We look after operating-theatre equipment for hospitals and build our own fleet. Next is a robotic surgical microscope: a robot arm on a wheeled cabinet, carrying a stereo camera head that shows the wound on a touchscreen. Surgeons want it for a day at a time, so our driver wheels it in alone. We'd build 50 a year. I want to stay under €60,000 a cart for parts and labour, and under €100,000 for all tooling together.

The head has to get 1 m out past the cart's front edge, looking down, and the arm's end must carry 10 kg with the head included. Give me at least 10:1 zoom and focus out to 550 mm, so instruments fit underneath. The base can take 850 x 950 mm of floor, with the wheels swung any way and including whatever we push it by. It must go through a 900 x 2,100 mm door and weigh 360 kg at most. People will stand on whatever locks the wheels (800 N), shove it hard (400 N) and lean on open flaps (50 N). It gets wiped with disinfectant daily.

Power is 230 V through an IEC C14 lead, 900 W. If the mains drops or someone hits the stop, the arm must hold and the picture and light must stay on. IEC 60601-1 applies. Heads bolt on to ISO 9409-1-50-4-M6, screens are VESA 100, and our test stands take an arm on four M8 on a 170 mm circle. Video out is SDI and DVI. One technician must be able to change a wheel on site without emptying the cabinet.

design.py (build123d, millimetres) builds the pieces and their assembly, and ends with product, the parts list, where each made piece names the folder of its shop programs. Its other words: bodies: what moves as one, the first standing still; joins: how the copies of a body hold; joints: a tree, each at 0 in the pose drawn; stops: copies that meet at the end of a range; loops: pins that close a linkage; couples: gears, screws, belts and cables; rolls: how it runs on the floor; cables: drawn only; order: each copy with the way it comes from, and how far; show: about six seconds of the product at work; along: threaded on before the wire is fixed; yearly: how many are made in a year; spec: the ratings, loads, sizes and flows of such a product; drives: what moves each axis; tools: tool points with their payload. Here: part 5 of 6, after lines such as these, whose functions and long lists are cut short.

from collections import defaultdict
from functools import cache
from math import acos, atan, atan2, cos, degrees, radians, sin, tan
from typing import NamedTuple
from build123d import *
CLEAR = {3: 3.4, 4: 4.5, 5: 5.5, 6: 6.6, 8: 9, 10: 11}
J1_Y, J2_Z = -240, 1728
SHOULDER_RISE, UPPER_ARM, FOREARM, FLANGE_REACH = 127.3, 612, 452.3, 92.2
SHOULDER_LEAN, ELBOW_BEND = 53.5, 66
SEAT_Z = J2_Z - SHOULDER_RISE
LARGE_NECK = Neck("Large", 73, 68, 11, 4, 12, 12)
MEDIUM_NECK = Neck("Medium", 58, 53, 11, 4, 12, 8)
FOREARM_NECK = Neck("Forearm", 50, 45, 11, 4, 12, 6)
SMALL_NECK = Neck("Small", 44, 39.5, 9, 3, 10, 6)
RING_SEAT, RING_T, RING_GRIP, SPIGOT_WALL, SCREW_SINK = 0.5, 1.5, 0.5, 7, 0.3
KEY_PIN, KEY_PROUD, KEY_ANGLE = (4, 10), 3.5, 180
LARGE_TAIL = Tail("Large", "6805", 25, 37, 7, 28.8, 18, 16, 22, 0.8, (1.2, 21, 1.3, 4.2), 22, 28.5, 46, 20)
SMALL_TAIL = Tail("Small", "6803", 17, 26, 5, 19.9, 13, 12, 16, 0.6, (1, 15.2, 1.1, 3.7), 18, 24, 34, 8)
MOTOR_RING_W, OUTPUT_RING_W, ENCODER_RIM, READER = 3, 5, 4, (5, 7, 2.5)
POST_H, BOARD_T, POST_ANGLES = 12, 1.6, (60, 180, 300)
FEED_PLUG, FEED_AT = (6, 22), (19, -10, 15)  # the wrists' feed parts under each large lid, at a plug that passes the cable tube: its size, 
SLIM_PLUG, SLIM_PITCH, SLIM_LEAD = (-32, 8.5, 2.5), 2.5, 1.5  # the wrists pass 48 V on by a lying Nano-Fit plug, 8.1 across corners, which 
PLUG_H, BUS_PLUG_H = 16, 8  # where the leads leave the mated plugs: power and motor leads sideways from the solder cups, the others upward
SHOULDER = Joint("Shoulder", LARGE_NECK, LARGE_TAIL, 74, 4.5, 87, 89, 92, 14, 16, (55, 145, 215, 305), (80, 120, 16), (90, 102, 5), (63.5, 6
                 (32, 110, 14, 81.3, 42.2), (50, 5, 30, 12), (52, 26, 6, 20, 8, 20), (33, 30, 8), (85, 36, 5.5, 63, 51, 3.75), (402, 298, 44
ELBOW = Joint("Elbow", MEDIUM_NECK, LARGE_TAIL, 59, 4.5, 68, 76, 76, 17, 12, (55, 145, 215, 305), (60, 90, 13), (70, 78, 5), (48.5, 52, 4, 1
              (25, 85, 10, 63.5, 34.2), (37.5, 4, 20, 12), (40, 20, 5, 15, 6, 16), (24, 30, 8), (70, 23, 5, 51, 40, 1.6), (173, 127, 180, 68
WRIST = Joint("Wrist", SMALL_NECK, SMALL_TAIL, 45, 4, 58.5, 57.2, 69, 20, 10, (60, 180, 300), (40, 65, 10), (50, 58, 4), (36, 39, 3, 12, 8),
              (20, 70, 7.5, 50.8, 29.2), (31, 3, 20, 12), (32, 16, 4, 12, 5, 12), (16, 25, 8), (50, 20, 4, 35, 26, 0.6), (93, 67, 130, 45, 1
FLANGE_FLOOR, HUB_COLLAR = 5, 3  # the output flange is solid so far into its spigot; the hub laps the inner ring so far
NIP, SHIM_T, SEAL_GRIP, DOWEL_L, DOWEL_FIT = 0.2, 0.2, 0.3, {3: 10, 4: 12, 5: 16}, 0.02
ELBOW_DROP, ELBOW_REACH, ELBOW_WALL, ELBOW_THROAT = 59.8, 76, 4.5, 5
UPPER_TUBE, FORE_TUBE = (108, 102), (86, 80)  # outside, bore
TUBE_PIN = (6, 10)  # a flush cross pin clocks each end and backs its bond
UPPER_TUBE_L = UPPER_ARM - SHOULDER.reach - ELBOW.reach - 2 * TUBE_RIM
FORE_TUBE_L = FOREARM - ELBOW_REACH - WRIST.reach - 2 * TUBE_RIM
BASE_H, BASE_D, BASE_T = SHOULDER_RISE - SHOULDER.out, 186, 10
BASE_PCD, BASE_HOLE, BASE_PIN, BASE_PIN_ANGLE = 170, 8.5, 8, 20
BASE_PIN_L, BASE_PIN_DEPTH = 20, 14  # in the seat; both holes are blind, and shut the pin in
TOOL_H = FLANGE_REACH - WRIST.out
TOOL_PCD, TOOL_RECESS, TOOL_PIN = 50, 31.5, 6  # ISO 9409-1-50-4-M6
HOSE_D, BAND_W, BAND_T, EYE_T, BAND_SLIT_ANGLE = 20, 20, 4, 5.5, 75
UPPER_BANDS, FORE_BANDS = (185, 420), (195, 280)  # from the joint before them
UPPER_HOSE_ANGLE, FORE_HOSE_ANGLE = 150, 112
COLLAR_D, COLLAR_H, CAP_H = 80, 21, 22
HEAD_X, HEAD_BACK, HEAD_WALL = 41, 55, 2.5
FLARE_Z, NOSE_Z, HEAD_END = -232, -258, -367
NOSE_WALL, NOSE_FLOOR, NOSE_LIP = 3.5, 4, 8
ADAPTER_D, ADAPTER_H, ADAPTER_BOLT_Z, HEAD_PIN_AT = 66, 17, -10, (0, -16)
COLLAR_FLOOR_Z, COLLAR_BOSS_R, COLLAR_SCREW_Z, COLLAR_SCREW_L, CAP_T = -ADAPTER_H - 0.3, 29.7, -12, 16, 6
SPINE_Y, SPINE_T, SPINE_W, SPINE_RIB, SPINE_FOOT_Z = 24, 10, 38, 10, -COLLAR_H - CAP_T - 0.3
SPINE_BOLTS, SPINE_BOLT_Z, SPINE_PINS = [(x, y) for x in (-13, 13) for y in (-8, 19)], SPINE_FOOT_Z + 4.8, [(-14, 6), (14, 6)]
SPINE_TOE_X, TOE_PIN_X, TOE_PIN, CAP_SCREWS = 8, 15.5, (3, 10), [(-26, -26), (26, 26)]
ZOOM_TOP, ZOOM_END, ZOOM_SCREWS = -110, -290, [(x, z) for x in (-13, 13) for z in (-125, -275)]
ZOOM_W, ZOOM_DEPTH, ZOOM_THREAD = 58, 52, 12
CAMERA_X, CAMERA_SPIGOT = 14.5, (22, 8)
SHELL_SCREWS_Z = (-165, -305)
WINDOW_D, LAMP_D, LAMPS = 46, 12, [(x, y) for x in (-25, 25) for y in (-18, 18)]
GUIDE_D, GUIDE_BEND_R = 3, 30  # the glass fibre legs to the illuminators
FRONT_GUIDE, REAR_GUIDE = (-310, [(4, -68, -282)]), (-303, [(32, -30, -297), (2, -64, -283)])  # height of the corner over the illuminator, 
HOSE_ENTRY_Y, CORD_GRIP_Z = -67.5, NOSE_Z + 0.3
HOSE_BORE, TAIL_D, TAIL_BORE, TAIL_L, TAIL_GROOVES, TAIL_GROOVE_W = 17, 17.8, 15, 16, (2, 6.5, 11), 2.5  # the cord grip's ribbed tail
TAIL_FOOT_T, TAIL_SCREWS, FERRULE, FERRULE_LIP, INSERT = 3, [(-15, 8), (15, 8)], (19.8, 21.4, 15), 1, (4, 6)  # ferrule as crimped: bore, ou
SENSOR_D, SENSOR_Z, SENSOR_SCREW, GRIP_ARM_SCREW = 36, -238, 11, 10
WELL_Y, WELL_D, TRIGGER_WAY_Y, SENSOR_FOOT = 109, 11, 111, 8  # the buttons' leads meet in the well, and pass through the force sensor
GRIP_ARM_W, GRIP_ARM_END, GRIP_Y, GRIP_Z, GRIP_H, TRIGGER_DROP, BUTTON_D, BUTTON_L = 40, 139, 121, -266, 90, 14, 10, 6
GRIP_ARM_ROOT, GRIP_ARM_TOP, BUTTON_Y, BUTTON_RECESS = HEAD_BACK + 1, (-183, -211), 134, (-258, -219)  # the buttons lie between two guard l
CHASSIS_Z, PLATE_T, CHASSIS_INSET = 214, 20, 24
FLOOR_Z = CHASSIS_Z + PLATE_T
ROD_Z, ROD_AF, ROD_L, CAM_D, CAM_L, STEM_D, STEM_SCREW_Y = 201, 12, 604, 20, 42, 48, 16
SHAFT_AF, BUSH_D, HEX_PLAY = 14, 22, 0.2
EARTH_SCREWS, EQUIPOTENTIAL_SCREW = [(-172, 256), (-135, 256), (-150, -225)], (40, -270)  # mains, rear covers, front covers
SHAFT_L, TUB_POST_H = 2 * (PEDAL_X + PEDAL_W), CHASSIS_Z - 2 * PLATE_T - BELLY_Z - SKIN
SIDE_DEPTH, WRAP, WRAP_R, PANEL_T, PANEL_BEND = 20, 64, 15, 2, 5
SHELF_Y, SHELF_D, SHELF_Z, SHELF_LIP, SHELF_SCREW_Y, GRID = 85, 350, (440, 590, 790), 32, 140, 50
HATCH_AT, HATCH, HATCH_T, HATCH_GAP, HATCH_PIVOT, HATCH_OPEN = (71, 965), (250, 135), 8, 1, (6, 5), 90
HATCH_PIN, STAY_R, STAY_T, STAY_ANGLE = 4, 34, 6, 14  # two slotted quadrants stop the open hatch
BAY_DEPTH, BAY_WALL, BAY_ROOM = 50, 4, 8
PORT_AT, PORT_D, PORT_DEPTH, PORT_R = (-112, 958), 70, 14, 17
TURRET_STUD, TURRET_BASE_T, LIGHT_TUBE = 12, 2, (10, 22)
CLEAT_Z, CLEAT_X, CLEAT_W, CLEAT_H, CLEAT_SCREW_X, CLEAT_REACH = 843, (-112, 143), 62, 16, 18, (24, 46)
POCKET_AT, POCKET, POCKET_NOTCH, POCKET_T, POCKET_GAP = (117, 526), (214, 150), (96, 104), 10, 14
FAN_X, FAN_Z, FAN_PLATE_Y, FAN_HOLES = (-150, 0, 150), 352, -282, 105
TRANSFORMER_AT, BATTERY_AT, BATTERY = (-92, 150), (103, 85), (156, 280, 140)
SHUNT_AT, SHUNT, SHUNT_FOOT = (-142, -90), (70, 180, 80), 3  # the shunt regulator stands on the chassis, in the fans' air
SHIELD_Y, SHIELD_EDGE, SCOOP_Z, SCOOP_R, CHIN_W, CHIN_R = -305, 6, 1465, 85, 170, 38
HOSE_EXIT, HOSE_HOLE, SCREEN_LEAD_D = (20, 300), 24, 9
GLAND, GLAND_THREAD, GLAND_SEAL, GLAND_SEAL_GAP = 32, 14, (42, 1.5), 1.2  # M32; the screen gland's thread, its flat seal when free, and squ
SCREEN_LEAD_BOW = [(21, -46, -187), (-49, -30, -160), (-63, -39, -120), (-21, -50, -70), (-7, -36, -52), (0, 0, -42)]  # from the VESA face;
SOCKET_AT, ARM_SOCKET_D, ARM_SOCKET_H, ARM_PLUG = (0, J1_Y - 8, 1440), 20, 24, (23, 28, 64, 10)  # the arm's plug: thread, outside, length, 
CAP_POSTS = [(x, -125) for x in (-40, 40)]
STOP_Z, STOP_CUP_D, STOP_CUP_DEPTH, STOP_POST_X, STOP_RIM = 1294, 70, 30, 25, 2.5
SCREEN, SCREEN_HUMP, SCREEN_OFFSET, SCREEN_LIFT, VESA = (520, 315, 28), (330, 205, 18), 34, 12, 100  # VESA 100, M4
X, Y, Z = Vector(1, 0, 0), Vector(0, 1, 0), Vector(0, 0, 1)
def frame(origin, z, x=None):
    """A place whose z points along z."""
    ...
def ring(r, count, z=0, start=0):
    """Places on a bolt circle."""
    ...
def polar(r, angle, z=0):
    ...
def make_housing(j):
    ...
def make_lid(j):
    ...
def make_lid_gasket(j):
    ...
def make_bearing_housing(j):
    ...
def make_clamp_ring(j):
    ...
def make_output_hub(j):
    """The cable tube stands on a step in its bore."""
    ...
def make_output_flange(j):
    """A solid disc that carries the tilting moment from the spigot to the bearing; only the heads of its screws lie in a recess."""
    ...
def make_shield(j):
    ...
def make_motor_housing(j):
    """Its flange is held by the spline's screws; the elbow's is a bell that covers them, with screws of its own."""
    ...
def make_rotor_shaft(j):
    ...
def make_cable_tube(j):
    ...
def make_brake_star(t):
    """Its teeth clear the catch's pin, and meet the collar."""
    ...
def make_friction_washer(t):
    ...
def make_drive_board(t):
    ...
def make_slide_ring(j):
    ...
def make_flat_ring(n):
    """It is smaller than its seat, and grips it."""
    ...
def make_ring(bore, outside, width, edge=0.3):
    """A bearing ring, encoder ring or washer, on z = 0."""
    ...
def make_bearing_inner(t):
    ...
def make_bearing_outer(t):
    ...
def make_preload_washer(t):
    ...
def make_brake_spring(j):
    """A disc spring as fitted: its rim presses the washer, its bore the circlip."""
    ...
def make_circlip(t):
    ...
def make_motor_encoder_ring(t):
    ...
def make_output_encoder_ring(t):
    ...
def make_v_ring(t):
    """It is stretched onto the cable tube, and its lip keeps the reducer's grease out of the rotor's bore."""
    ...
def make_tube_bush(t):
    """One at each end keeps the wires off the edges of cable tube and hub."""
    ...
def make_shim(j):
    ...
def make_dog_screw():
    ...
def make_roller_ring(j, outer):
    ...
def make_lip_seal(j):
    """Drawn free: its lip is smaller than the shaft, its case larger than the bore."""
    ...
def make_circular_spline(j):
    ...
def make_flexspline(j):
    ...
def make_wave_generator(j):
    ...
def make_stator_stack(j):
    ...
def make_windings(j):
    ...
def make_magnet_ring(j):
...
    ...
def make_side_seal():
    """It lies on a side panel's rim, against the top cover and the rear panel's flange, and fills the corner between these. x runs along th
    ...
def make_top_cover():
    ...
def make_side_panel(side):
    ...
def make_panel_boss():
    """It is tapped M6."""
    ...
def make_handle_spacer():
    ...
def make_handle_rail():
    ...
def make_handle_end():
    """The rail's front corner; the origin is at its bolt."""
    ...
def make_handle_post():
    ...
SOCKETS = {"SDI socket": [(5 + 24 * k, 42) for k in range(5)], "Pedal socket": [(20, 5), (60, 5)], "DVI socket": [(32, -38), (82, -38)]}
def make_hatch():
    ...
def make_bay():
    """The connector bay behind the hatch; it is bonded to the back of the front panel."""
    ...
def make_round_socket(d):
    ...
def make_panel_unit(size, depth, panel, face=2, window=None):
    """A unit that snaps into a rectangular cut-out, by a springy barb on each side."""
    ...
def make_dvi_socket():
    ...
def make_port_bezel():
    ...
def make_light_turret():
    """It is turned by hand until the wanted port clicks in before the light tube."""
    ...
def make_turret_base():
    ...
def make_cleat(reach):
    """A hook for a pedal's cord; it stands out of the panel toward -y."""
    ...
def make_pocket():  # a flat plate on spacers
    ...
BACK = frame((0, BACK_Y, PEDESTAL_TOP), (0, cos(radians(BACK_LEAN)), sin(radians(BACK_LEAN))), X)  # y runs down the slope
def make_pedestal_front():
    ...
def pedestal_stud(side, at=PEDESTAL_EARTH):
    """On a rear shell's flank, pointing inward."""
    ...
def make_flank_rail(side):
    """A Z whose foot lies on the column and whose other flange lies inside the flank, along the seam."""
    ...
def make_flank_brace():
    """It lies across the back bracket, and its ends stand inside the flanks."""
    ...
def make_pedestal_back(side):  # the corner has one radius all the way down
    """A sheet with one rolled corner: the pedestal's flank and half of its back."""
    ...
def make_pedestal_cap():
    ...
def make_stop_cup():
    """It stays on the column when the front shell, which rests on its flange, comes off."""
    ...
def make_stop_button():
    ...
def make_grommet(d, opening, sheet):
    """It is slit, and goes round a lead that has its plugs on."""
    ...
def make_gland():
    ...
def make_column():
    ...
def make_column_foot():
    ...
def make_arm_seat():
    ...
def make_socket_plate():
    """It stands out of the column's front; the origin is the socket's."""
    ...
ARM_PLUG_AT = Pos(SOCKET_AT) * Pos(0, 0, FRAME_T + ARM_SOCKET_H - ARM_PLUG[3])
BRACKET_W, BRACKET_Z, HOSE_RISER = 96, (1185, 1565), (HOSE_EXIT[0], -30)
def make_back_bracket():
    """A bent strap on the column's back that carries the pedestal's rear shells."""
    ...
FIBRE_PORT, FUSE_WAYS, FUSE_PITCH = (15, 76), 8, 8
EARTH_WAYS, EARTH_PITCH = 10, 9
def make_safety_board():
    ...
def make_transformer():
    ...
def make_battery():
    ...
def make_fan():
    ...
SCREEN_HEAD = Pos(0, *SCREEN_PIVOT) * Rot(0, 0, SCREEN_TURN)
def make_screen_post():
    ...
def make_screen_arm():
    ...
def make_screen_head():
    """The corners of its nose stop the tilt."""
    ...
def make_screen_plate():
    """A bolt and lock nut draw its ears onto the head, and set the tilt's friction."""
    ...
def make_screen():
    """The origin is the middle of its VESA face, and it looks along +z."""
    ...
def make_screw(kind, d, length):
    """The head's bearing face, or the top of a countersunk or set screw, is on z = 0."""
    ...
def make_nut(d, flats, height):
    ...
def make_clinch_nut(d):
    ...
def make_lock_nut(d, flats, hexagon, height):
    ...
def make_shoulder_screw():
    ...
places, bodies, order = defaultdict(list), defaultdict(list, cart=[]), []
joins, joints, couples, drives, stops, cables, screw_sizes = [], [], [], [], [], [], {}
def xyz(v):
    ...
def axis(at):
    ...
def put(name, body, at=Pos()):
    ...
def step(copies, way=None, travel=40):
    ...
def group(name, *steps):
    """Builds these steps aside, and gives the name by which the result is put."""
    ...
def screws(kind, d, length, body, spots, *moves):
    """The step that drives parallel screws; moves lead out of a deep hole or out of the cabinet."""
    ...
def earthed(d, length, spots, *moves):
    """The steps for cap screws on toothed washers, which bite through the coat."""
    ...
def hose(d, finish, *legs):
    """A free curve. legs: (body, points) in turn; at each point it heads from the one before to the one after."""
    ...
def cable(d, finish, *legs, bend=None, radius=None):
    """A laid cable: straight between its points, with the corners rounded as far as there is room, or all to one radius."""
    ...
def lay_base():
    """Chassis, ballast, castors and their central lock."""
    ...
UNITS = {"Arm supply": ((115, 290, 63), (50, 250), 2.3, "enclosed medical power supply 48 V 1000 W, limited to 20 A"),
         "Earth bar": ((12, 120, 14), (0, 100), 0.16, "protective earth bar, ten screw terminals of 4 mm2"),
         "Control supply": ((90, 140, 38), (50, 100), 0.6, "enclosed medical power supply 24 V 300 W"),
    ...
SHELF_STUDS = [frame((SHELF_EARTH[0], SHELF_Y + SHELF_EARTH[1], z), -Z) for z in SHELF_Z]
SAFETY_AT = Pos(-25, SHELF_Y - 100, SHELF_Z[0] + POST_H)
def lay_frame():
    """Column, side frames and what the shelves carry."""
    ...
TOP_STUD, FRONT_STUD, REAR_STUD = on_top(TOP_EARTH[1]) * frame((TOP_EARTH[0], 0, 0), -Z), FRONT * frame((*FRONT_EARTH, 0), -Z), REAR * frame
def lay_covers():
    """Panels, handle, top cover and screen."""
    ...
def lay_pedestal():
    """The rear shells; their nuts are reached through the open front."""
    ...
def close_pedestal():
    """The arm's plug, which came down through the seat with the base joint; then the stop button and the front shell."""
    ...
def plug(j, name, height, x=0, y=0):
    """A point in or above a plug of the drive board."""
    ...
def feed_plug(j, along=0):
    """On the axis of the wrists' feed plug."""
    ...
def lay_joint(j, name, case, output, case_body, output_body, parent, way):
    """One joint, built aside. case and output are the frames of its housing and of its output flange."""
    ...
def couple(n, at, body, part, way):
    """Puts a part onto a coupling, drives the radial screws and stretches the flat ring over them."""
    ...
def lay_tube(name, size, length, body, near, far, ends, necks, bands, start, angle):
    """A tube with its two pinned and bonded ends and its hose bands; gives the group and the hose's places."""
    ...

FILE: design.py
def lay_head(flange):
    """The head is built, aligned and closed on the bench, and goes onto its adapter whole."""
    at = lambda x, y, z: flange * Pos(x, y, z)
    behind = lambda spots, y: [flange * frame((x, y, z), Y) for x, z in spots]
    back = SPINE_Y + SPINE_T
    collar, spine = put("Collar", "head", flange), put("Spine", "head", flange * Plane.YZ.location)
    key = put("Dowel 4x10", "head", at(*HEAD_PIN_AT, COLLAR_FLOOR_Z - 6))
    foot = [put("Dowel 4x10", "head", at(*spot, SPINE_FOOT_Z - 6)) for spot in SPINE_PINS]
    toe = [put("Dowel 3x10", "head", flange * spot) for spot in toe_spots(TOE_PIN_X, SPINE_END + 6.5)]
    joins.extend([[key, collar, "press"]] + [[pin, spine, "press"] for pin in foot + toe])
    steps = [step(collar), step(key, Z, 30), step(put("Head cap", "head", flange), -Z), screws("ISO7380", 3, 12, "head", [flange * frame((*spot, -COLLAR_H - CAP_T), -Z) for spot in CAP_SCREWS]),
             step(group("spine", step(spine), step(foot, Z, 12), step(toe, -Z, 12)), -Z), screws("ISO4762", 5, 16, "head", [at(*spot, SPINE_BOLT_Z) for spot in SPINE_BOLTS])]
    zoom = [put("Zoom optics", "head", flange), *[put("Lens motor", "head", at(s * 11, SPINE_Y - ZOOM_DEPTH - 9, z)) for s, z in ((-1, -170), (1, -230))]]
    optics = group("optics", step(zoom), step([put("Camera", "head", at(s * CAMERA_X, 0, 0)) for s in (-1, 1)], Z, 15),
                   screws("ISO4026", 4, 16, "head", [flange * spot for spot in camera_screws(-CAMERA_SPIGOT[0] / 2 - 16)]))
    steps += [step(optics, -Y, 70), screws("ISO4762", 4, 30, "head", behind(ZOOM_SCREWS[::2], back + SPINE_RIB)), screws("ISO4762", 4, 20, "head", behind(ZOOM_SCREWS[1::2], back))]
    entry = at(0, HOSE_ENTRY_Y, CORD_GRIP_Z)
    shell, relief, ferrule = put("Head shell", "head", flange), put("Cord grip", "head", entry), put("Hose ferrule", "head", entry)
    inserts = [put("Insert M3", "head", entry * frame((*spot, 0), -Z)) for spot in TAIL_SCREWS]
    joins.extend([[ferrule, relief, "crimp"], *[[insert, shell, "press"] for insert in inserts]])
    shell = group("head shell", step(shell), step(inserts, -Z, 10), step(group("hose end", step(relief), step(ferrule, Z, 20)), -Z, 120),
                  screws("ISO7380", 3, 8, "head", [entry * frame((*spot, -TAIL_FOOT_T), -Z) for spot in TAIL_SCREWS]))
    steps += [step(shell, -Z, 340), screws("ISO4762", 4, 12, "head", behind([(0, z) for z in SHELL_SCREWS_Z], back + 4), 40 * Y)]
    nose, window = put("Nose", "head", flange), put("Window", "head", at(0, 0, HEAD_END))
    lamps = [put("Illuminator", "head", at(x, y, SPINE_END)) for x, y in LAMPS]
    joins.extend([part, nose, "glue"] for part in [window, *lamps])
    posts = [step(put("Marker post", "head", flange * spot), axis(spot), 10) for spot in marker_spots()]
    nuts = [step(put("Lock nut M4", "head", flange * spot * frame((0, 0, -NOSE_WALL - 0.8 * (abs(spot.position.X) < 1)), -Z)), -axis(spot), 9) for spot in marker_spots()]
    steps += [step(group("nose", step(nose), step(window, -Z), *posts, *nuts, step(lamps, Z)), -Z, 130), screws("ISO10642", 4, 12, "head", [flange * spot for spot in toe_spots(SPINE_TOE_X, HEAD_END)]),
              step(put("Force sensor", "head", flange * frame((0, back, SENSOR_Z), Y, X)), Y),
              screws("ISO4762", 4, 16, "head", behind([(0, SENSOR_Z + s * SENSOR_SCREW) for s in (-1, 1)], back + SENSOR_FOOT), 40 * Y)]
    arm, grip, bolts = put("Grip arm", "head", flange * Plane.YZ.location), put("Grip", "head", at(0, GRIP_Y, GRIP_Z)), [(s * GRIP_ARM_SCREW, SENSOR_Z) for s in (-1, 1)]
    switches = [put("Grip button", "head", spot) for spot in behind(bolts, BUTTON_Y)]
    trigger = put("Grip button", "head", flange * frame((0, GRIP_Y - 18, GRIP_Z - TRIGGER_DROP), -Y))
    joins.extend([[switch, arm, "press"] for switch in switches] + [[trigger, grip, "press"]])
    steps += [step(arm, Y), screws("ISO4762", 5, 30, "head", behind(bolts, HEAD_BACK + 23), 100 * Y), step(switches, Y, 15), step(grip, -Z),
              screws("ISO4762", 8, 60, "head", [flange * frame((0, GRIP_Y, GRIP_Z - 48), -Z)], -110 * Z), step(trigger, -Y, 12)]
    whole, pin = group("microscope", *steps), put("Dowel 6x16", "head", at(TOOL_PCD / 2, 0, -5.5))
    joins.append([pin, "Tool flange-1", "press"])
    order.extend([step(pin, -Z, 20), step(put("Head adapter", "head", flange), -Z), screws("ISO4762", 6, 20, "head", [flange * spot * Rot(180, 0, 0) for spot in ring(TOOL_PCD / 2, 4, ADAPTER_BOLT_Z, 45)]), step(whole, -Z)])
    order.extend(screws("ISO10642", 4, COLLAR_SCREW_L, "head", [flange * spot]) for spot in collar_screws(COLLAR_D / 2 - SCREW_SINK))


# The arm's frames: each lies on a coupling's face, with z toward the joint's lid and x along its neck.
UPPER = Vector(0, -sin(radians(SHOULDER_LEAN)), cos(radians(SHOULDER_LEAN)))
FORE = Vector(0, -sin(radians(SHOULDER_LEAN + ELBOW_BEND)), cos(radians(SHOULDER_LEAN + ELBOW_BEND)))
J1 = Pos(0, J1_Y, J2_Z - SHOULDER.out)
J2 = frame((SHOULDER.reach, J1_Y, J2_Z), X, UPPER)
J3 = frame(J2.position + X * (SHOULDER.out - ELBOW.out) + UPPER * UPPER_ARM, X, -UPPER)
J4 = frame(J3.position + X * (WRIST.out - ELBOW_DROP) + FORE * FOREARM, -X, -FORE)
J5 = frame(J4.position + X * WRIST.reach - Y * WRIST.out, Y, -X)
J6 = frame(J5.position - Y * WRIST.reach - Z * WRIST.out, Z, Y)
ELBOW_PIECE = frame(J3.position, X, FORE)
TOOL = Pos(J6.position)
FLANGE = TOOL * Pos(0, 0, -TOOL_H)
LINKS = ("cart", "shoulder link", "upper arm", "forearm", "wrist 1 link", "wrist 2 link", "head")


def neck_of(j, case):
    return case * frame((j.reach, 0, j.out), X, Z)


def lay_arm():
    cart, shoulder, upper, fore, wrist_1, wrist_2, head = LINKS
    seat = J1 * Pos(0, 0, -BASE_H)
    pins = [put(name, cart, seat * at) for name, at in zip(("Dowel 8x20", "Diamond pin"), ring(BASE_PCD / 2, 2, -BASE_PIN_DEPTH, BASE_PIN_ANGLE))]
    joins.extend([pin, "Arm seat-1", "press"] for pin in pins)
    order.extend([step(pins, Z), step(put("Base flange", cart, J1), Z), *earthed(8, 25, [seat * at for at in ring(BASE_PCD / 2, 4, BASE_T)])])
    order.extend([step(put("Pedestal cap", cart), Z, 60), screws("ISO4762", 4, 16, cart, [Pos(*at, SEAT_Z + 6) for at in CAP_POSTS])])

    whole, lid = lay_joint(SHOULDER, "base", J1, J1, shoulder, cart, cart, Z)
    couple(LARGE_NECK, J1, cart, whole, Z)
    order.extend(lid)
    close_pedestal()
    whole, lid = lay_joint(SHOULDER, "shoulder", J2, neck_of(SHOULDER, J1), upper, shoulder, shoulder, X)
    couple(LARGE_NECK, neck_of(SHOULDER, J1), shoulder, whole, X)
    order.extend(lid)
    whole, upper_eyes = lay_tube("Upper", UPPER_TUBE, UPPER_TUBE_L, upper, neck_of(SHOULDER, J2), neck_of(ELBOW, J3), ("Shoulder tube end", "Elbow tube end"), (LARGE_NECK, MEDIUM_NECK), UPPER_BANDS, SHOULDER.reach, UPPER_HOSE_ANGLE)
    couple(LARGE_NECK, neck_of(SHOULDER, J2), upper, whole, UPPER)
    whole, lid = lay_joint(ELBOW, "elbow", J3, ELBOW_PIECE, upper, fore, upper, X)
    couple(MEDIUM_NECK, neck_of(ELBOW, J3), upper, whole, UPPER)
    couple(MEDIUM_NECK, ELBOW_PIECE, fore, put("Elbow piece", fore, ELBOW_PIECE), -X)
    order.extend(lid)
    outlet = ELBOW_PIECE * ELBOW_OUTLET
    whole, fore_eyes = lay_tube("Forearm", FORE_TUBE, FORE_TUBE_L, fore, outlet, neck_of(WRIST, J4), ("Forearm tube end", "Wrist tube end"), (FOREARM_NECK, SMALL_NECK), FORE_BANDS, ELBOW_REACH, FORE_HOSE_ANGLE)
    couple(FOREARM_NECK, outlet, fore, whole, FORE)
    for name, case, output, body, next_body, way, come in (("wrist 1", J4, neck_of(WRIST, J5), fore, wrist_1, X, FORE), ("wrist 2", J5, neck_of(WRIST, J6), wrist_1, wrist_2, Y, X),
                                                           ("wrist 3", J6, TOOL, wrist_2, head, Z, -Y)):
        whole, lid = lay_joint(WRIST, name, case, output, body, next_body, body, way)
        couple(SMALL_NECK, neck_of(WRIST, case), body, whole, come)
        order.extend(lid)
    couple(SMALL_NECK, TOOL, head, put("Tool flange", head, TOOL), -Z)
    lay_head(FLANGE)
    return upper_eyes, fore_eyes


def terminal(name, k=0, x=0):
    size, at = UNITS[name][0], places[name][k]
    return [at * Pos(x, size[1] / 2 + out, size[2] / 2) for out in (-6, 14)]


def fuse(way, side=1):
    """Out of a terminal of the fuse block: the feeds come in on its -x side. Ways 0 to 2 have 48 V, 3 to 5 have 24 V, 6 and 7 have 12 V."""
    size = UNITS["Fuse block"][0]
    return [places["Fuse block"][0] * Pos(side * (size[0] / 2 - 6), FUSE_PITCH * (way - (FUSE_WAYS - 1) / 2), z) for z in (size[2] - 6, 100 + 5 * way)]


def rear(z, x):
    """In the duct behind the shelves."""
    return x, SHELF_Y + SHELF_D / 2 + 18, z


def over(a, z, b):
    """Two ends joined over what stands between them."""
    return [*a, *[(*xyz(end[-1])[:2], z) for end in (a, b) if abs(xyz(end[-1])[2] - z) > 1], *b[::-1]]


VIOLET = "#6a3d9a"


def lay_arm_leads():
    cart, shoulder, upper, fore, wrist_1, wrist_2, _ = LINKS
    last = lambda points: xyz(points[-1])
    # colour: diameter, plug, place beside the others, place in a cable tube, source
    leads = {"red": (2.6, "48 V", -3, (-0.8, -1.8), fuse(0)), "black": (2.6, "48 V", 3, (-0.8, 1.8), terminal("Arm supply", 0, 20)), "grey": (2.4, "bus", 0, (1.3, 0), terminal("Arm controller", 0, 40)),
             "orange": (1.2, "bus", 2, (-3, 0), terminal("Contactor", 1, -12)), VIOLET: (2, "48 V", -6, (2.2, -2.6), fuse(1))}
    for colour, (d, kind, y, bore, source) in leads.items():
        def start(j, way):
            """Power leads leave their plug sideways, the others upward. The wrists' feed passes the large boards by a plug of its own."""
            if colour == VIOLET and j.tail is LARGE_TAIL:
                return [feed_plug(j, 1 if way == "on" else FEED_PLUG[1] - 1)]
            if kind == "48 V" and way == "on" and j.tail is SMALL_TAIL:
                out = Pos(SLIM_PLUG) * Pos(0, SLIM_PITCH / 2 * (1 if colour == VIOLET else -1), j.board_z + BOARD_T)
                return [out * Pos(along, 0, rise) for along, rise in ((2, 0), (-5, 0), (-5, PLUG_H + 1 - SLIM_PLUG[2]))]
            return [plug(j, f"{kind} {way}", z, 0, 0.8 * y) for z in ((PLUG_H,) if kind == "48 V" else (BUS_PLUG_H, PLUG_H + 1))]

        def by_tube(j, case):
            """From the board's plug over the encoder and out through the cable tube."""
            return [case * at for at in (*start(j, "on"), Pos(*bore, j.board_z + BOARD_T + PLUG_H + 1), Pos(*bore, -FLANGE_FLOOR - 14))]

        def by_neck(j, case):
            """From the board's plug round its edge, down beside the motor and out through the neck."""
            edge = j.tail.board + 3.5
            return [case * at for at in (*start(j, "in"), Pos(edge, y, j.board_z + BOARD_T + PLUG_H), Pos(edge, y, j.out), Pos(j.reach - 6, y, j.out))]

        x, lift = last(source)[0], max(last(source)[2], SHELF_Z[0] + 100) + 84 * (colour == "grey")
        rise = [(x, last(source)[1], lift)] * (lift > last(source)[2])
        pole = Pos(SOCKET_AT) * Pos(1.6 * bore[0], 1.6 * bore[1])
        cable(d, f"{colour} plastic", (cart, [*source, *rise, (85 + y, -60, lift), (72 + y, -190 + 2 * y, lift), (72 + y, -190 + 2 * y, STOP_Z), (72 + y, SOCKET_AT[1] + y, STOP_Z + 80), pole * Pos(0, 0, -60), pole * Pos(0, 0, -10)]))
        runs = [[(cart, [ARM_PLUG_AT * Pos(1.6 * bore[0], 1.6 * bore[1], ARM_PLUG[2] - 12), (*xyz(pole)[:2], SEAT_Z - 5)]), (shoulder, by_tube(SHOULDER, J1)[::-1])],
                [(shoulder, by_neck(SHOULDER, J1)[:-1]), (upper, by_tube(SHOULDER, J2)[-2::-1])],
                [(upper, by_neck(SHOULDER, J2) + by_neck(ELBOW, J3)[::-1])],
                [(upper, by_tube(ELBOW, J3)), (fore, [ELBOW_PIECE * Pos(15, y, -50), ELBOW_PIECE * Pos(ELBOW_REACH, y, -ELBOW_DROP), *by_neck(WRIST, J4)[::-1]])],
                [(fore, by_tube(WRIST, J4)[:-1]), (wrist_1, by_neck(WRIST, J5)[-2::-1])],
                [(wrist_1, by_tube(WRIST, J5)[:-1]), (wrist_2, by_neck(WRIST, J6)[-2::-1])]]
        if colour == "red":
            del runs[3:]
        for k, legs in enumerate(runs):
            cable(SLIM_LEAD if kind == "48 V" and k > 3 else d, f"{colour} plastic", *legs)

def lay_cables(upper_eyes, fore_eyes):
    cart, _, upper, fore, wrist_1, _, head = LINKS
    exit_, trunk = BACK * Pos(*HOSE_EXIT), Pos(*HOSE_RISER, 1090)
    through = lambda eye, way: [eye.position + way * along for along in (-30, 30)]
    elbow, wrist, entry = J3.position, TOOL * Pos(0, 0, WRIST.out), FLANGE * Pos(0, HOSE_ENTRY_Y, NOSE_Z)
    service_loop = [exit_ * Pos(*at) for at in ((0, 0, -35), (0, 0, 6), (4, 55, 58), (0, 125, 48), (-55, 172, 36), (-110, 120, 24), (-108, 0, 22), (-62, -150, 30))]
    hose(HOSE_D, "#6a6b6e rubber",  # it belongs to the head, and is plugged in inside the cabinet
         (cart, [trunk, *[(*HOSE_RISER, BRACKET_Z[0] + up) for up in (-10, 38, 60)], *service_loop, (14, -38, 1620), (20, -40, 1690)]),
         (upper, [(50, -120, 1822), *through(upper_eyes[0], UPPER), *through(upper_eyes[1], UPPER), elbow + Vector(0, 112, 30), elbow + Vector(-6, 88, 116), elbow + Vector(-38, 13, 142)]),
         (fore, [elbow + Vector(-66, -56, 80), elbow + Vector(-84, -90, 18), *through(fore_eyes[0], FORE), *through(fore_eyes[1], FORE)]),
         (wrist_1, [wrist * Pos(-142, 110, 68), wrist * Pos(-134, 10, 38)]),
         (head, [wrist * Pos(-92, -62, 8), wrist * Pos(-56, -92, -70), entry * Pos(-22, -14, 170), entry * Pos(0, 0, 50), entry * Pos(0, 0, FERRULE[2] - 1)]))
    into_hose = lambda k: [trunk * polar(5.5, 72 * k, z) for z in (-90, 10)]

    inlet, breaker, switch = (REAR * Pos(*at) for at in (INLET_AT, BREAKER_AT, SWITCH_AT))
    core, battery = Pos(*TRANSFORMER_AT, FLOOR_Z + 110), Pos(*BATTERY_AT, FLOOR_Z + BATTERY[2])
    bay, screen = FRONT * Pos(*HATCH_AT, -BAY_DEPTH - 12), SCREEN_HEAD * Pos(0, SCREEN_OFFSET, SCREEN_LIFT)
    board = lambda x, y: [SAFETY_AT * Pos(x, y, z) for z in (8, 30)]
    link = lambda a, b: [*a, *[rear(end[-1].position.Z, end[-1].position.X + 8) for end in (a, b)], *b[::-1]]
    shunt = lambda x: [Pos(*SHUNT_AT, FLOOR_Z) * Pos(x, SHUNT[1] / 2 + out, z) for out, z in ((-6, SHUNT[2] / 2), (30, SHUNT[2] / 2), (30, 155))] + [rear(FLOOR_Z + 155, SHUNT_AT[0] + x)]
    earth = lambda k: [places["Earth bar"][0] * Pos(0, EARTH_PITCH * (k - (EARTH_WAYS - 1) / 2), z) for z in (8, 82 - 4 * k)] + [rear(SHELF_Z[0] + 82 - 4 * k, -75)]
    duct = lambda end: [rear(end[-1].position.Z, end[-1].position.X), *end[::-1]]
    stud = lambda at: [at * Pos(0, 0, z) for z in (10, 24)]
    lug = lambda k: [Pos(*EARTH_SCREWS[k], FLOOR_Z) * Pos(6, 0, z) for z in (35, 2)]
    accumulator = lambda x: [battery * Pos(x, 100, 0), battery * Pos(x, 100, 26)]
    pole = lambda x, y: [switch * Pos(x, y, -28)]
    limiter = lambda x: [*duct(terminal("Inrush limiter", 0, x))[::-1], rear(405 + x, 175 + x), (x, 246, 405 + x)]
    mirror = lambda k: over(terminal("Contactor", k, 18), 544 + 4 * k, duct(terminal("Arm controller", 0, 70 + 8 * k)[:1])[::-1])
    socket = lambda at: [bay * Pos(*at, -22), bay * Pos(*at, 2)]
    stop = [(0, SHIELD_Y + STOP_CUP_DEPTH + 35, STOP_Z - 11), (0, SHIELD_Y + STOP_CUP_DEPTH + 35, STOP_Z - 70), (-72, -236, 1170), (-80, -190, 1080), (-80, -190, 545), (-80, -70, 545), (-50, SHELF_Y - 74, 545)]
    for d, colour, points in (
            (5, "brown plastic", [inlet * Pos(0, 0, -33), inlet * Pos(-30, 0, -50), breaker * Pos(0, 0, -28)]),
            (6, "black rubber", [*limiter(-8), breaker * Pos(0, 8, -68), breaker * Pos(0, 8, -28)]),
            (6, "black rubber", [*limiter(8), core * Pos(20, 55, 45), core * Pos(20, 55, 0)]),
            (3, "green plastic", [inlet * Pos(0, -7, -33), inlet * Pos(0, -7, -48), (-150, 250, 290), *lug(0)]),
            (3, "green plastic", [EARTH * Pos(0, 0, -11), (0, -272, 180), (EQUIPOTENTIAL_SCREW[0] - 20, EQUIPOTENTIAL_SCREW[1], 205), (EQUIPOTENTIAL_SCREW[0] - 4, EQUIPOTENTIAL_SCREW[1], CHASSIS_Z - 2)]),
            (3, "green plastic", [*stud(REAR_STUD), (-140, 250, 380), *lug(1)]),
            (3, "green plastic", [*stud(TOP_STUD), (-195, 100, 1040), (-180, 282, 960), (-150, 282, 480), (-150, 276, 410), (-145, 252, 380), *lug(1)]),
            (3, "green plastic", [*stud(FRONT_STUD), (-150, -225, 600), *lug(2)]),
            (3, "green plastic", [*stud(pedestal_stud(-1)), (-78, -140, 1100), (-175, -200, 1020), (-175, -215, 600), *lug(2)]),
            (3, "green plastic", [*stud(pedestal_stud(1)), (78, -140, 1120), (78, -90, 1090), (-78, -90, 1070), (-180, -200, 1000), (-180, -215, 600), *lug(2)]),
            (3.5, "green plastic", [*earth(9), rear(420, -80), (-166, 256, 400), *lug(0)]),
            *[(3, "green plastic", [*earth(k), *duct(terminal(name, 0, x))]) for k, (name, x) in enumerate((("Inrush limiter", 0), ("Video supply", -26), ("Control supply", -26), ("Arm supply", -32)), 2)],
            *[(3, "green plastic", [*earth(k), *duct(stud(at))]) for k, at in zip((8, 1, 0), SHELF_STUDS)],
            (3, "green plastic", [*earth(6), *duct(accumulator(-40))]),
            (3, "green plastic", [*earth(7), *duct([core * Pos(-10, 60, z) for z in (0, 40)])]),
            (6, "black rubber", [core * Pos(50, 0, 0), core * Pos(70, 0, 45), battery * Pos(-30, 40, 22), battery * Pos(-20, 40, 0)]),
            (6, "black rubber", link(accumulator(0), pole(-4, 9))),
            (3, "grey plastic", link(accumulator(-20), pole(4, 9))),
            (4, "grey plastic", link(accumulator(30), terminal("Computer", 0, -20))),
            *[(6, "black rubber", link(pole(x, -9), terminal(name, 0, -16))) for x, name in ((4, "Arm supply"), (-4, "Video supply"))],
            (6, "black rubber", link(terminal("Video supply", 0, -6)[:1], terminal("Control supply", 0, -16)[:1])),
            (4, "red plastic", over(terminal("Arm supply"), 548, terminal("Contactor", 0, -6))),
            (4, "red plastic", [*terminal("Contactor", 0, 6), *terminal("Contactor", 1, -6)[::-1]]),
            (4, "red plastic", over(terminal("Contactor", 1), 540, fuse(0, -1))),
            (1.2, "orange plastic", over(terminal("Contactor", 0, -12), 550, fuse(2))),
            (1.2, "orange plastic", over(terminal("Contactor", 0, -10), 526, terminal("Contactor", 1, -10))),
            (4, "red plastic", [*shunt(10), *over([rear(532, SHUNT_AT[0] + 10)], 532, terminal("Contactor", 1, 8))]),
            (4, "black plastic", [*shunt(-10), *duct(terminal("Arm supply", 0, 10))]),
            *[(3, "white plastic", over(board(x, -26), 524 + 4 * k, terminal("Contactor", k, 12))) for k, x in ((0, -15), (1, 15))],
            *[(3, "grey plastic", mirror(k)) for k in (0, 1)],
            (2.6, "black plastic", [*duct(terminal("Arm supply", 0, 30)[:1])[::-1], *duct(terminal("Arm controller", 0, 30)[:1])]),
            (5, "white plastic", over(terminal("Control supply", 0, 20), 555, fuse(3, -1))),
            (5, "white plastic", link(fuse(3), terminal("Arm controller", 0, -40))),
            (4, "white plastic", over(board(-48, 0), 560, fuse(4))),
            (5, "white plastic", over(terminal("Video supply", 0, 20), 570, fuse(6, -1))),
            (5, "white plastic", link(fuse(6), terminal("Computer"))),
            (5, "white plastic", link(fuse(7), terminal("Camera processor", 0, 40))),
            *[(3.5, "black rubber", [*[(x + 44, FAN_PLATE_Y + out, FAN_Z + 48) for out in (22, 36)], (165, -240, 410), (120, -130, 565), *fuse(5)[::-1]]) for x in FAN_X],
            (5, "yellow plastic", [*stop, *board(-25, 26)[::-1]]),
            (4, "grey plastic", link([*board(25, 26)[:1], SAFETY_AT * Pos(25, 26, 60)], terminal("Arm controller"))),
            (6, "grey plastic", link(terminal("Computer", 0, 40), terminal("Camera processor", 0, 100))),
            (5, "grey plastic", link(terminal("Computer", 0, -40), terminal("Arm controller", 0, 55))),
            *[(4, "white plastic", [*terminal("Light source", k, -20), (-170 + 100 * k, 114, 875), *link([Pos(-170 + 100 * k, 250, 875)], terminal("Arm controller", 0, -55))]) for k in range(4)],
            (7, "black rubber", [*terminal("Camera processor", 0, -60), (-60, 254, 925), (0, 60, 925), *into_hose(0)]),
            (4.5, "grey plastic", [*link(terminal("Arm controller", 0, 20), [Pos(-72, 240, 940)]), (0, 60, 940), *into_hose(4)]),
            *[(4.5, "grey plastic", [*link(terminal("Arm controller", 0, -14 - 6 * k), [Pos(-90 - 6 * k, 240, 915)]), (84 + 6 * k, -60, 915), (84 + 6 * k, -150, 940), *socket(at)]) for k, at in enumerate(SOCKETS["Pedal socket"])],
            *[(4.5, "black rubber", [*terminal("Camera processor", 0, 100 + 6 * k), (100 + 6 * k, 254, 890), (110 + 6 * k, 0, 940), (110 + 6 * k, -150, 940), *socket(at)])
              for k, at in enumerate(SOCKETS["SDI socket"] + SOCKETS["DVI socket"])]):
        cable(d, colour, (cart, points))
    port = FRONT * Pos(PORT_AT[0], PORT_AT[1] + PORT_R, -PORT_DEPTH)
    for k, source in enumerate(places["Light source"]):  # one lights the turret; the guides of the other three mix into one bundle, which parts into four in the head
        x, level = (source * Pos(FIBRE_PORT[0], 0)).position.X, SHELF_Z[2] + FIBRE_PORT[1]
        ends = into_hose(k) if k else [port * Pos(0, 0, z) for z in (-100, -LIGHT_TUBE[1] + 10)]
        cable(5, "grey rubber", (cart, [source * Pos(FIBRE_PORT[0], 80, FIBRE_PORT[1]), (x, 215, level), (x, 215, level + 115), *ends]), bend=50)
    hose(SCREEN_LEAD_D, "#6a6b6e rubber", (cart, [*terminal("Computer", 0, 55), rear(720, 150), rear(980, 40), *[TOP_DECK * Pos(*SCREEN_LEAD, z) for z in (-45, -15, 24, 46)]]),
         ("screen", [screen * Pos(at) for at in SCREEN_LEAD_BOW]))

    lamp, way_out = SPINE_END + 30, SPINE_Y + SPINE_T + SENSOR_FOOT
    to_hose = [FLANGE * Pos(0, -42, NOSE_Z - 25), entry * Pos(0, 4, -25), entry * Pos(0, 1, TAIL_L)]
    for s in (-1, 1):  # cameras, lens motors and the force sensor meet under the hose
        for run in ([(8, -12, ZOOM_TOP + 22), (2, -48, ZOOM_TOP + 16)], [(11, -42, -200 - 30 * s), (3, -48, -212 - 30 * s)],
                    *[[(16, way_out, SENSOR_Z), (33.5, way_out - 2, SENSOR_Z), (33.5, -34, NOSE_Z - 10)]] * (s < 0)):
            cable(3, "black plastic", (head, [*[FLANGE * Pos(s * x, y, z) for x, y, z in run], *to_hose]))
    for x, y in LAMPS:  # each light guide leaves its illuminator along the axis, and sweeps round the zoom into the cord grip
        rise, corners = FRONT_GUIDE if y < 0 else REAR_GUIDE
        run = [(u if x > 0 else -u, v, z) for u, v, z in (*corners, (*corners[-1][:2], CORD_GRIP_Z + TAIL_L))]
        cable(GUIDE_D, "black plastic", (head, [FLANGE * Pos(*at) for at in ((x, y, lamp), (x, y, rise), *run)]), radius=GUIDE_BEND_R)
    for s in (-1, 0, 1):  # the buttons' leads pass through the force sensor into the head's control cable
        for k in (-0.7, 0.7):
            start = [(s * GRIP_ARM_SCREW, y, SENSOR_Z + k) for y in (BUTTON_Y - BUTTON_L, WELL_Y)] if s else [(k, y, GRIP_Z - TRIGGER_DROP) for y in (GRIP_Y - 18 + BUTTON_L, TRIGGER_WAY_Y)]
            run = [(1.3 * s, WELL_Y - 4 * abs(s), SENSOR_Z + k), (1.3 * s, way_out + 1.3 * s, SENSOR_Z + k), (33.5 + 1.3 * s, way_out + 1.3 * s, SENSOR_Z + k), (33.5 + 1.3 * s, -34, NOSE_Z - 10 + k)]
            cable(1.2, "white plastic", (head, [*[FLANGE * Pos(*at) for at in start + run], *to_hose]))


lay_base()
lay_frame()
lay_covers()
lay_pedestal()
lay_cables(*lay_arm())
lay_arm_leads()


def copies(name, piece):
    return [at * piece for at in places[name]]


if __name__ == "__main__":
    assembly = Compound(children=[
        *copies("Shoulder housing", make_housing(SHOULDER)),  # Shoulder housing
        *copies("Shoulder lid", make_lid(SHOULDER)),  # Shoulder lid
        *copies("Shoulder lid gasket", make_lid_gasket(SHOULDER)),  # Shoulder lid gasket
        *copies("Shoulder bearing housing", make_bearing_housing(SHOULDER)),  # Shoulder bearing housing
        *copies("Shoulder clamp ring", make_clamp_ring(SHOULDER)),  # Shoulder clamp ring
        *copies("Shoulder output hub", make_output_hub(SHOULDER)),  # Shoulder output hub
        *copies("Shoulder output flange", make_output_flange(SHOULDER)),  # Shoulder output flange
        *copies("Shoulder shield", make_shield(SHOULDER)),  # Shoulder shield
        *copies("Shoulder motor housing", make_motor_housing(SHOULDER)),  # Shoulder motor housing
        *copies("Shoulder rotor shaft", make_rotor_shaft(SHOULDER)),  # Shoulder rotor shaft
        *copies("Shoulder cable tube", make_cable_tube(SHOULDER)),  # Shoulder cable tube
        *copies("Shoulder slide ring", make_slide_ring(SHOULDER)),  # Shoulder slide ring
        *copies("Elbow housing", make_housing(ELBOW)),  # Elbow housing
        *copies("Elbow lid", make_lid(ELBOW)),  # Elbow lid
        *copies("Elbow lid gasket", make_lid_gasket(ELBOW)),  # Elbow lid gasket
        *copies("Elbow bearing housing", make_bearing_housing(ELBOW)),  # Elbow bearing housing
        *copies("Elbow clamp ring", make_clamp_ring(ELBOW)),  # Elbow clamp ring
        *copies("Elbow output hub", make_output_hub(ELBOW)),  # Elbow output hub
        *copies("Elbow output flange", make_output_flange(ELBOW)),  # Elbow output flange
        *copies("Elbow shield", make_shield(ELBOW)),  # Elbow shield
        *copies("Elbow motor housing", make_motor_housing(ELBOW)),  # Elbow motor housing
        *copies("Elbow rotor shaft", make_rotor_shaft(ELBOW)),  # Elbow rotor shaft
        *copies("Elbow cable tube", make_cable_tube(ELBOW)),  # Elbow cable tube
        *copies("Elbow slide ring", make_slide_ring(ELBOW)),  # Elbow slide ring
        *copies("Wrist housing", make_housing(WRIST)),  # Wrist housing
        *copies("Wrist lid", make_lid(WRIST)),  # Wrist lid
        *copies("Wrist lid gasket", make_lid_gasket(WRIST)),  # Wrist lid gasket
        *copies("Wrist bearing housing", make_bearing_housing(WRIST)),  # Wrist bearing housing
        *copies("Wrist clamp ring", make_clamp_ring(WRIST)),  # Wrist clamp ring
        *copies("Wrist output hub", make_output_hub(WRIST)),  # Wrist output hub
        *copies("Wrist output flange", make_output_flange(WRIST)),  # Wrist output flange
        *copies("Wrist shield", make_shield(WRIST)),  # Wrist shield
        *copies("Wrist motor housing", make_motor_housing(WRIST)),  # Wrist motor housing
        *copies("Wrist rotor shaft", make_rotor_shaft(WRIST)),  # Wrist rotor shaft
        *copies("Wrist cable tube", make_cable_tube(WRIST)),  # Wrist cable tube
        *copies("Wrist slide ring", make_slide_ring(WRIST)),  # Wrist slide ring
        *copies("Large brake star", make_brake_star(LARGE_TAIL)),  # Large brake star
        *copies("Large friction washer", make_friction_washer(LARGE_TAIL)),  # Large friction washer
        *copies("Large drive board", make_drive_board(LARGE_TAIL)),  # Large drive board
        *copies("Small brake star", make_brake_star(SMALL_TAIL)),  # Small brake star
        *copies("Small friction washer", make_friction_washer(SMALL_TAIL)),  # Small friction washer
        *copies("Small drive board", make_drive_board(SMALL_TAIL)),  # Small drive board
        *copies("Large flat ring", make_flat_ring(LARGE_NECK)),  # Large flat ring
        *copies("Medium flat ring", make_flat_ring(MEDIUM_NECK)),  # Medium flat ring
        *copies("Forearm flat ring", make_flat_ring(FOREARM_NECK)),  # Forearm flat ring
        *copies("Small flat ring", make_flat_ring(SMALL_NECK)),  # Small flat ring
        *copies("Catch collar", make_catch_collar()),  # Catch collar
        *copies("Base flange", make_base_flange()),  # Base flange
        *copies("Tool flange", make_tool_flange()),  # Tool flange
        *copies("Elbow piece", make_elbow_piece()),  # Elbow piece
        *copies("Head adapter", make_head_adapter()),  # Head adapter
        *copies("Collar", make_collar()),  # Collar
        *copies("Spine", make_spine()),  # Spine
        *copies("Head cap", make_head_cap()),  # Head cap
        *copies("Head shell", make_head_shell()),  # Head shell
        *copies("Nose", make_nose()),  # Nose
        *copies("Marker post", make_marker_post()),  # Marker post
        *copies("Grip arm", make_grip_arm()),  # Grip arm
        *copies("Grip", make_grip()),  # Grip
        *copies("Chassis", make_chassis()),  # Chassis
        *copies("Ballast", make_ballast()),  # Ballast
        *copies("Deck cover", make_deck_cover(1)),  # Deck cover
        *copies("Mirrored deck cover", make_deck_cover(-1)),  # Mirrored deck cover
        *copies("Base tub", make_base_tub()),  # Base tub
        *copies("Earth plate", make_earth_plate()),  # Earth plate
        *copies("Bumper", make_bumper()),  # Bumper
        *copies("Crank", make_crank()),  # Crank
        *copies("Pedal crank", make_pedal_crank()),  # Pedal crank
        *copies("Link", make_link()),  # Link
        *copies("Hanger", make_hanger()),  # Hanger
        *copies("Pedal", make_pedal()),  # Pedal
        *copies("Shelf", make_shelf()),  # Shelf
        *copies("Top deck", make_top_deck()),  # Top deck
        *copies("Fan plate", make_fan_plate()),  # Fan plate
        *copies("Front panel", make_front_panel()),  # Front panel
        *copies("Rear panel", make_rear_panel()),  # Rear panel
        *copies("Top cover", make_top_cover()),  # Top cover
        *copies("Side seal", make_side_seal()),  # Side seal
        *copies("Pedestal seal", make_pedestal_seal()),  # Pedestal seal
        *copies("Handle rail", make_handle_rail()),  # Handle rail
        *copies("Handle end", make_handle_end()),  # Handle end
        *copies("Handle post", make_handle_post()),  # Handle post
        *copies("Hatch", make_hatch()),  # Hatch
        *copies("Port bezel", make_port_bezel()),  # Port bezel
        *copies("Pocket", make_pocket()),  # Pocket
        *copies("Pedestal front", make_pedestal_front()),  # Pedestal front
        *copies("Pedestal cap", make_pedestal_cap()),  # Pedestal cap
        *copies("Stop cup", make_stop_cup()),  # Stop cup
        *copies("Column", make_column()),  # Column
        *copies("Column foot", make_column_foot()),  # Column foot
        *copies("Arm seat", make_arm_seat()),  # Arm seat
        *copies("Back bracket", make_back_bracket()),  # Back bracket
        *copies("Safety board", make_safety_board()),  # Safety board
        *copies("Upper tube", make_tube(UPPER_TUBE, UPPER_TUBE_L)),  # Upper tube
        *copies("Forearm tube", make_tube(FORE_TUBE, FORE_TUBE_L)),  # Forearm tube
        *copies("Shoulder tube end", make_tube_end(LARGE_NECK, UPPER_TUBE)),  # Shoulder tube end
        *copies("Elbow tube end", make_tube_end(MEDIUM_NECK, UPPER_TUBE)),  # Elbow tube end
        *copies("Forearm tube end", make_tube_end(FOREARM_NECK, FORE_TUBE)),  # Forearm tube end
        *copies("Wrist tube end", make_tube_end(SMALL_NECK, FORE_TUBE, 0)),  # Wrist tube end
        *copies("Upper band", make_hose_band(UPPER_TUBE)),  # Upper band
        *copies("Forearm band", make_hose_band(FORE_TUBE)),  # Forearm band
        *copies("Shaft bush", make_shaft_bush()),  # Shaft bush
        *copies("Lock rod", make_hex_rod(ROD_AF, ROD_L)),  # Lock rod
        *copies("Pedal shaft", make_hex_rod(SHAFT_AF, SHAFT_L)),  # Pedal shaft
        *copies("Release tread", make_tread()),  # Release tread
        *copies("Lock tread", make_tread()),  # Lock tread
        *copies("Left frame", make_side_frame(-1)),  # Left frame
        *copies("Right frame", make_side_frame(1)),  # Right frame
        *copies("Left panel", make_side_panel(-1)),  # Left panel
        *copies("Right panel", make_side_panel(1)),  # Right panel
        *copies("Panel boss", make_panel_boss()),  # Panel boss
        *copies("Handle spacer", make_handle_spacer()),  # Handle spacer
        *copies("Connector bay", make_bay()),  # Connector bay
        *copies("Cleat", make_cleat(CLEAT_REACH[0])),  # Cleat
        *copies("Hook cleat", make_cleat(CLEAT_REACH[1])),  # Hook cleat
        *copies("Pedestal left", make_pedestal_back(-1)),  # Pedestal left
        *copies("Pedestal right", make_pedestal_back(1)),  # Pedestal right
        *copies("Left rail", make_flank_rail(-1)),  # Left rail
        *copies("Right rail", make_flank_rail(1)),  # Right rail
        *copies("Flank brace", make_flank_brace()),  # Flank brace
        *copies("Socket plate", make_socket_plate()),  # Socket plate
        *copies("Shoulder roller bearing outer", make_roller_ring(SHOULDER, True)),  # Shoulder roller bearing outer
        *copies("Shoulder roller bearing inner", make_roller_ring(SHOULDER, False)),  # Shoulder roller bearing inner
        *copies("Shoulder lip seal", make_lip_seal(SHOULDER)),  # Shoulder lip seal
        *copies("Shoulder circular spline", make_circular_spline(SHOULDER)),  # Shoulder circular spline
        *copies("Shoulder flexspline", make_flexspline(SHOULDER)),  # Shoulder flexspline
        *copies("Shoulder wave generator", make_wave_generator(SHOULDER)),  # Shoulder wave generator
        *copies("Shoulder stator", make_stator_stack(SHOULDER)),  # Shoulder stator
        *copies("Shoulder windings", make_windings(SHOULDER)),  # Shoulder windings
        *copies("Shoulder magnet ring", make_magnet_ring(SHOULDER)),  # Shoulder magnet ring
        *copies("Shoulder shim", make_shim(SHOULDER)),  # Shoulder shim
        *copies("Shoulder brake spring", make_brake_spring(SHOULDER)),  # Shoulder brake spring
        *copies("Shoulder dowel", make_disc(SHOULDER.spline[1], DOWEL_L[SHOULDER.spline[1]])),  # Shoulder dowel
        *copies("Elbow roller bearing outer", make_roller_ring(ELBOW, True)),  # Elbow roller bearing outer
        *copies("Elbow roller bearing inner", make_roller_ring(ELBOW, False)),  # Elbow roller bearing inner
        *copies("Elbow lip seal", make_lip_seal(ELBOW)),  # Elbow lip seal
        *copies("Elbow circular spline", make_circular_spline(ELBOW)),  # Elbow circular spline
        *copies("Elbow flexspline", make_flexspline(ELBOW)),  # Elbow flexspline
        *copies("Elbow wave generator", make_wave_generator(ELBOW)),  # Elbow wave generator
        *copies("Elbow stator", make_stator_stack(ELBOW)),  # Elbow stator
        *copies("Elbow windings", make_windings(ELBOW)),  # Elbow windings
        *copies("Elbow magnet ring", make_magnet_ring(ELBOW)),  # Elbow magnet ring
        *copies("Elbow shim", make_shim(ELBOW)),  # Elbow shim
        *copies("Elbow brake spring", make_brake_spring(ELBOW)),  # Elbow brake spring
        *copies("Elbow dowel", make_disc(ELBOW.spline[1], DOWEL_L[ELBOW.spline[1]])),  # Elbow dowel
        *copies("Wrist roller bearing outer", make_roller_ring(WRIST, True)),  # Wrist roller bearing outer
        *copies("Wrist roller bearing inner", make_roller_ring(WRIST, False)),  # Wrist roller bearing inner
        *copies("Wrist lip seal", make_lip_seal(WRIST)),  # Wrist lip seal
        *copies("Wrist circular spline", make_circular_spline(WRIST)),  # Wrist circular spline
        *copies("Wrist flexspline", make_flexspline(WRIST)),  # Wrist flexspline
        *copies("Wrist wave generator", make_wave_generator(WRIST)),  # Wrist wave generator
        *copies("Wrist stator", make_stator_stack(WRIST)),  # Wrist stator
        *copies("Wrist windings", make_windings(WRIST)),  # Wrist windings
        *copies("Wrist magnet ring", make_magnet_ring(WRIST)),  # Wrist magnet ring
        *copies("Wrist shim", make_shim(WRIST)),  # Wrist shim
        *copies("Wrist brake spring", make_brake_spring(WRIST)),  # Wrist brake spring
        *copies("Wrist dowel", make_disc(WRIST.spline[1], DOWEL_L[WRIST.spline[1]])),  # Wrist dowel
        *copies("Large rotor bearing inner", make_bearing_inner(LARGE_TAIL)),  # Large rotor bearing inner
        *copies("Large rotor bearing outer", make_bearing_outer(LARGE_TAIL)),  # Large rotor bearing outer
        *copies("Large preload washer", make_preload_washer(LARGE_TAIL)),  # Large preload washer
        *copies("Large circlip", make_circlip(LARGE_TAIL)),  # Large circlip
        *copies("Large V-ring", make_v_ring(LARGE_TAIL)),  # Large V-ring
        *copies("Large tube bush", make_tube_bush(LARGE_TAIL)),  # Large tube bush
        *copies("Large motor encoder ring", make_motor_encoder_ring(LARGE_TAIL)),  # Large motor encoder ring
        *copies("Large output encoder ring", make_output_encoder_ring(LARGE_TAIL)),  # Large output encoder ring
        *copies("Small rotor bearing inner", make_bearing_inner(SMALL_TAIL)),  # Small rotor bearing inner
        *copies("Small rotor bearing outer", make_bearing_outer(SMALL_TAIL)),  # Small rotor bearing outer
        *copies("Small preload washer", make_preload_washer(SMALL_TAIL)),  # Small preload washer
        *copies("Small circlip", make_circlip(SMALL_TAIL)),  # Small circlip
        *copies("Small V-ring", make_v_ring(SMALL_TAIL)),  # Small V-ring
        *copies("Small tube bush", make_tube_bush(SMALL_TAIL)),  # Small tube bush
        *copies("Small motor encoder ring", make_motor_encoder_ring(SMALL_TAIL)),  # Small motor encoder ring
        *copies("Small output encoder ring", make_output_encoder_ring(SMALL_TAIL)),  # Small output encoder ring
        *copies("Large sleeve bearing", make_sleeve_bearing(LARGE_TAIL)),  # Large sleeve bearing
        *copies("Small sleeve bearing", make_sleeve_bearing(SMALL_TAIL)),  # Small sleeve bearing
        *copies("Zoom optics", make_zoom_optics()),  # Zoom optics
        *copies("Lens motor", make_lens_motor()),  # Lens motor
        *copies("Camera", make_camera()),  # Camera
        *copies("Illuminator", make_illuminator()),  # Illuminator
        *copies("Force sensor", make_force_sensor()),  # Force sensor
        *copies("Earth stud", make_earth_stud()),  # Earth stud
        *copies("Castor stem", make_castor_stem()),  # Castor stem
        *copies("Castor fork", make_castor_fork()),  # Castor fork
        *copies("Castor cap", make_hub_cap()),  # Castor cap
        *copies("Castor wheels", make_castor_wheels()),  # Castor wheels
        *copies("Light turret", make_light_turret()),  # Light turret
        *copies("Turret base", make_turret_base()),  # Turret base
        *copies("Stop button", make_stop_button()),  # Stop button
        *copies("Transformer", make_transformer()),  # Transformer
        *copies("Battery", make_battery()),  # Battery
        *copies("Fan", make_fan()),  # Fan
        *copies("Screen post", make_screen_post()),  # Screen post
        *copies("Screen arm", make_screen_arm()),  # Screen arm
        *copies("Screen head", make_screen_head()),  # Screen head
        *copies("Screen plate", make_screen_plate()),  # Screen plate
        *copies("Gland", make_gland()),  # Gland
        *copies("Cord grip", make_cord_grip()),  # Cord grip
        *copies("Shoulder screw", make_shoulder_screw()),  # Shoulder screw
        *copies("Hose grommet", make_grommet(HOSE_D, HOSE_HOLE, PANEL_T)),  # Hose grommet
        *copies("Dog point screw", make_dog_screw()),  # Dog point screw
        *copies("Brake solenoid", make_solenoid()),  # Brake solenoid
        *copies("Brake catch", make_catch()),  # Brake catch
        *copies("Read head", make_block(*READER)),  # Read head

        *copies("Window", make_disc(WINDOW_D, 2)),  # Window
        *copies("Grip button", make_button()),  # Grip button
        *copies("Castor cam", make_hex_sleeve(ROD_AF, CAM_D, CAM_L)),  # Castor cam
        *copies("Touchscreen", make_screen()),  # Touchscreen
        *copies("SDI socket", make_round_socket(10)),  # SDI socket
        *copies("Pedal socket", make_round_socket(16)),  # Pedal socket
        *copies("DVI socket", make_dvi_socket()),  # DVI socket
        *copies("Mains inlet", make_panel_unit(INLET, 35, PANEL_T, 3, C14_MOUTH)),  # Mains inlet
        *copies("Breaker", make_panel_unit(BREAKER, 30, PANEL_T, 5)),  # Breaker
        *copies("Power switch", make_panel_unit(BREAKER, 30, PANEL_T, 5)),  # Power switch
        *copies("Magnet", make_disc(8, 3)),  # Magnet
        *copies("Hatch pin", make_disc(HATCH_PIN, 20)),  # Hatch pin
        *copies("Diamond pin", make_diamond_pin()),  # Diamond pin
        *copies("Dowel 3x10", make_disc(*TOE_PIN)),  # Dowel 3x10
        *copies("Dowel 4x10", make_disc(*KEY_PIN)),  # Dowel 4x10
        *copies("Dowel 6x10", make_disc(*TUBE_PIN)),  # Dowel 6x10
        *copies("Dowel 6x16", make_disc(TOOL_PIN, 16)),  # Dowel 6x16
        *copies("Dowel 8x20", make_disc(BASE_PIN, 20)),  # Dowel 8x20
        *copies("Pocket spacer", make_ring(CLEAR[4], 10, POCKET_GAP, 0)),  # Pocket spacer
        *copies("Clinch stud", make_disc(4, 12)),  # Clinch stud
        *copies("Grey stud", make_disc(4, 12)),  # Grey stud
        *copies("Clinch nut M4", make_clinch_nut(4)),  # Clinch nut M4
        *copies("Clinch nut M5", make_clinch_nut(5)),  # Clinch nut M5
        *copies("Lock nut M4", make_lock_nut(4, 7, 3.2, 5)),  # Lock nut M4
        *copies("Lock nut M6", make_lock_nut(6, 10, 5.2, 7)),  # Lock nut M6
        *copies("Gland nut", make_nut(GLAND, 41, 7)),  # Gland nut
        *copies("White screw", make_screw("ISO7380", 4, 8)),  # White screw
        *copies("SDI nut", make_nut(10, 13, 2.5)),  # SDI nut
        *copies("Pedal socket nut", make_nut(16, 19, 3)),  # Pedal socket nut
        *copies("Thin nut M6", make_nut(6, 10, 3)),  # Thin nut M6
        *copies("Nut M3", make_nut(3, 5.5, 2.4)),  # Nut M3
        *copies("Nut M4", make_nut(4, 7, 3.2)),  # Nut M4
        *copies("Turret nut", make_nut(TURRET_STUD, 17, 6)),  # Turret nut
        *copies("Stop nut", make_nut(22, 27, 6)),  # Stop nut
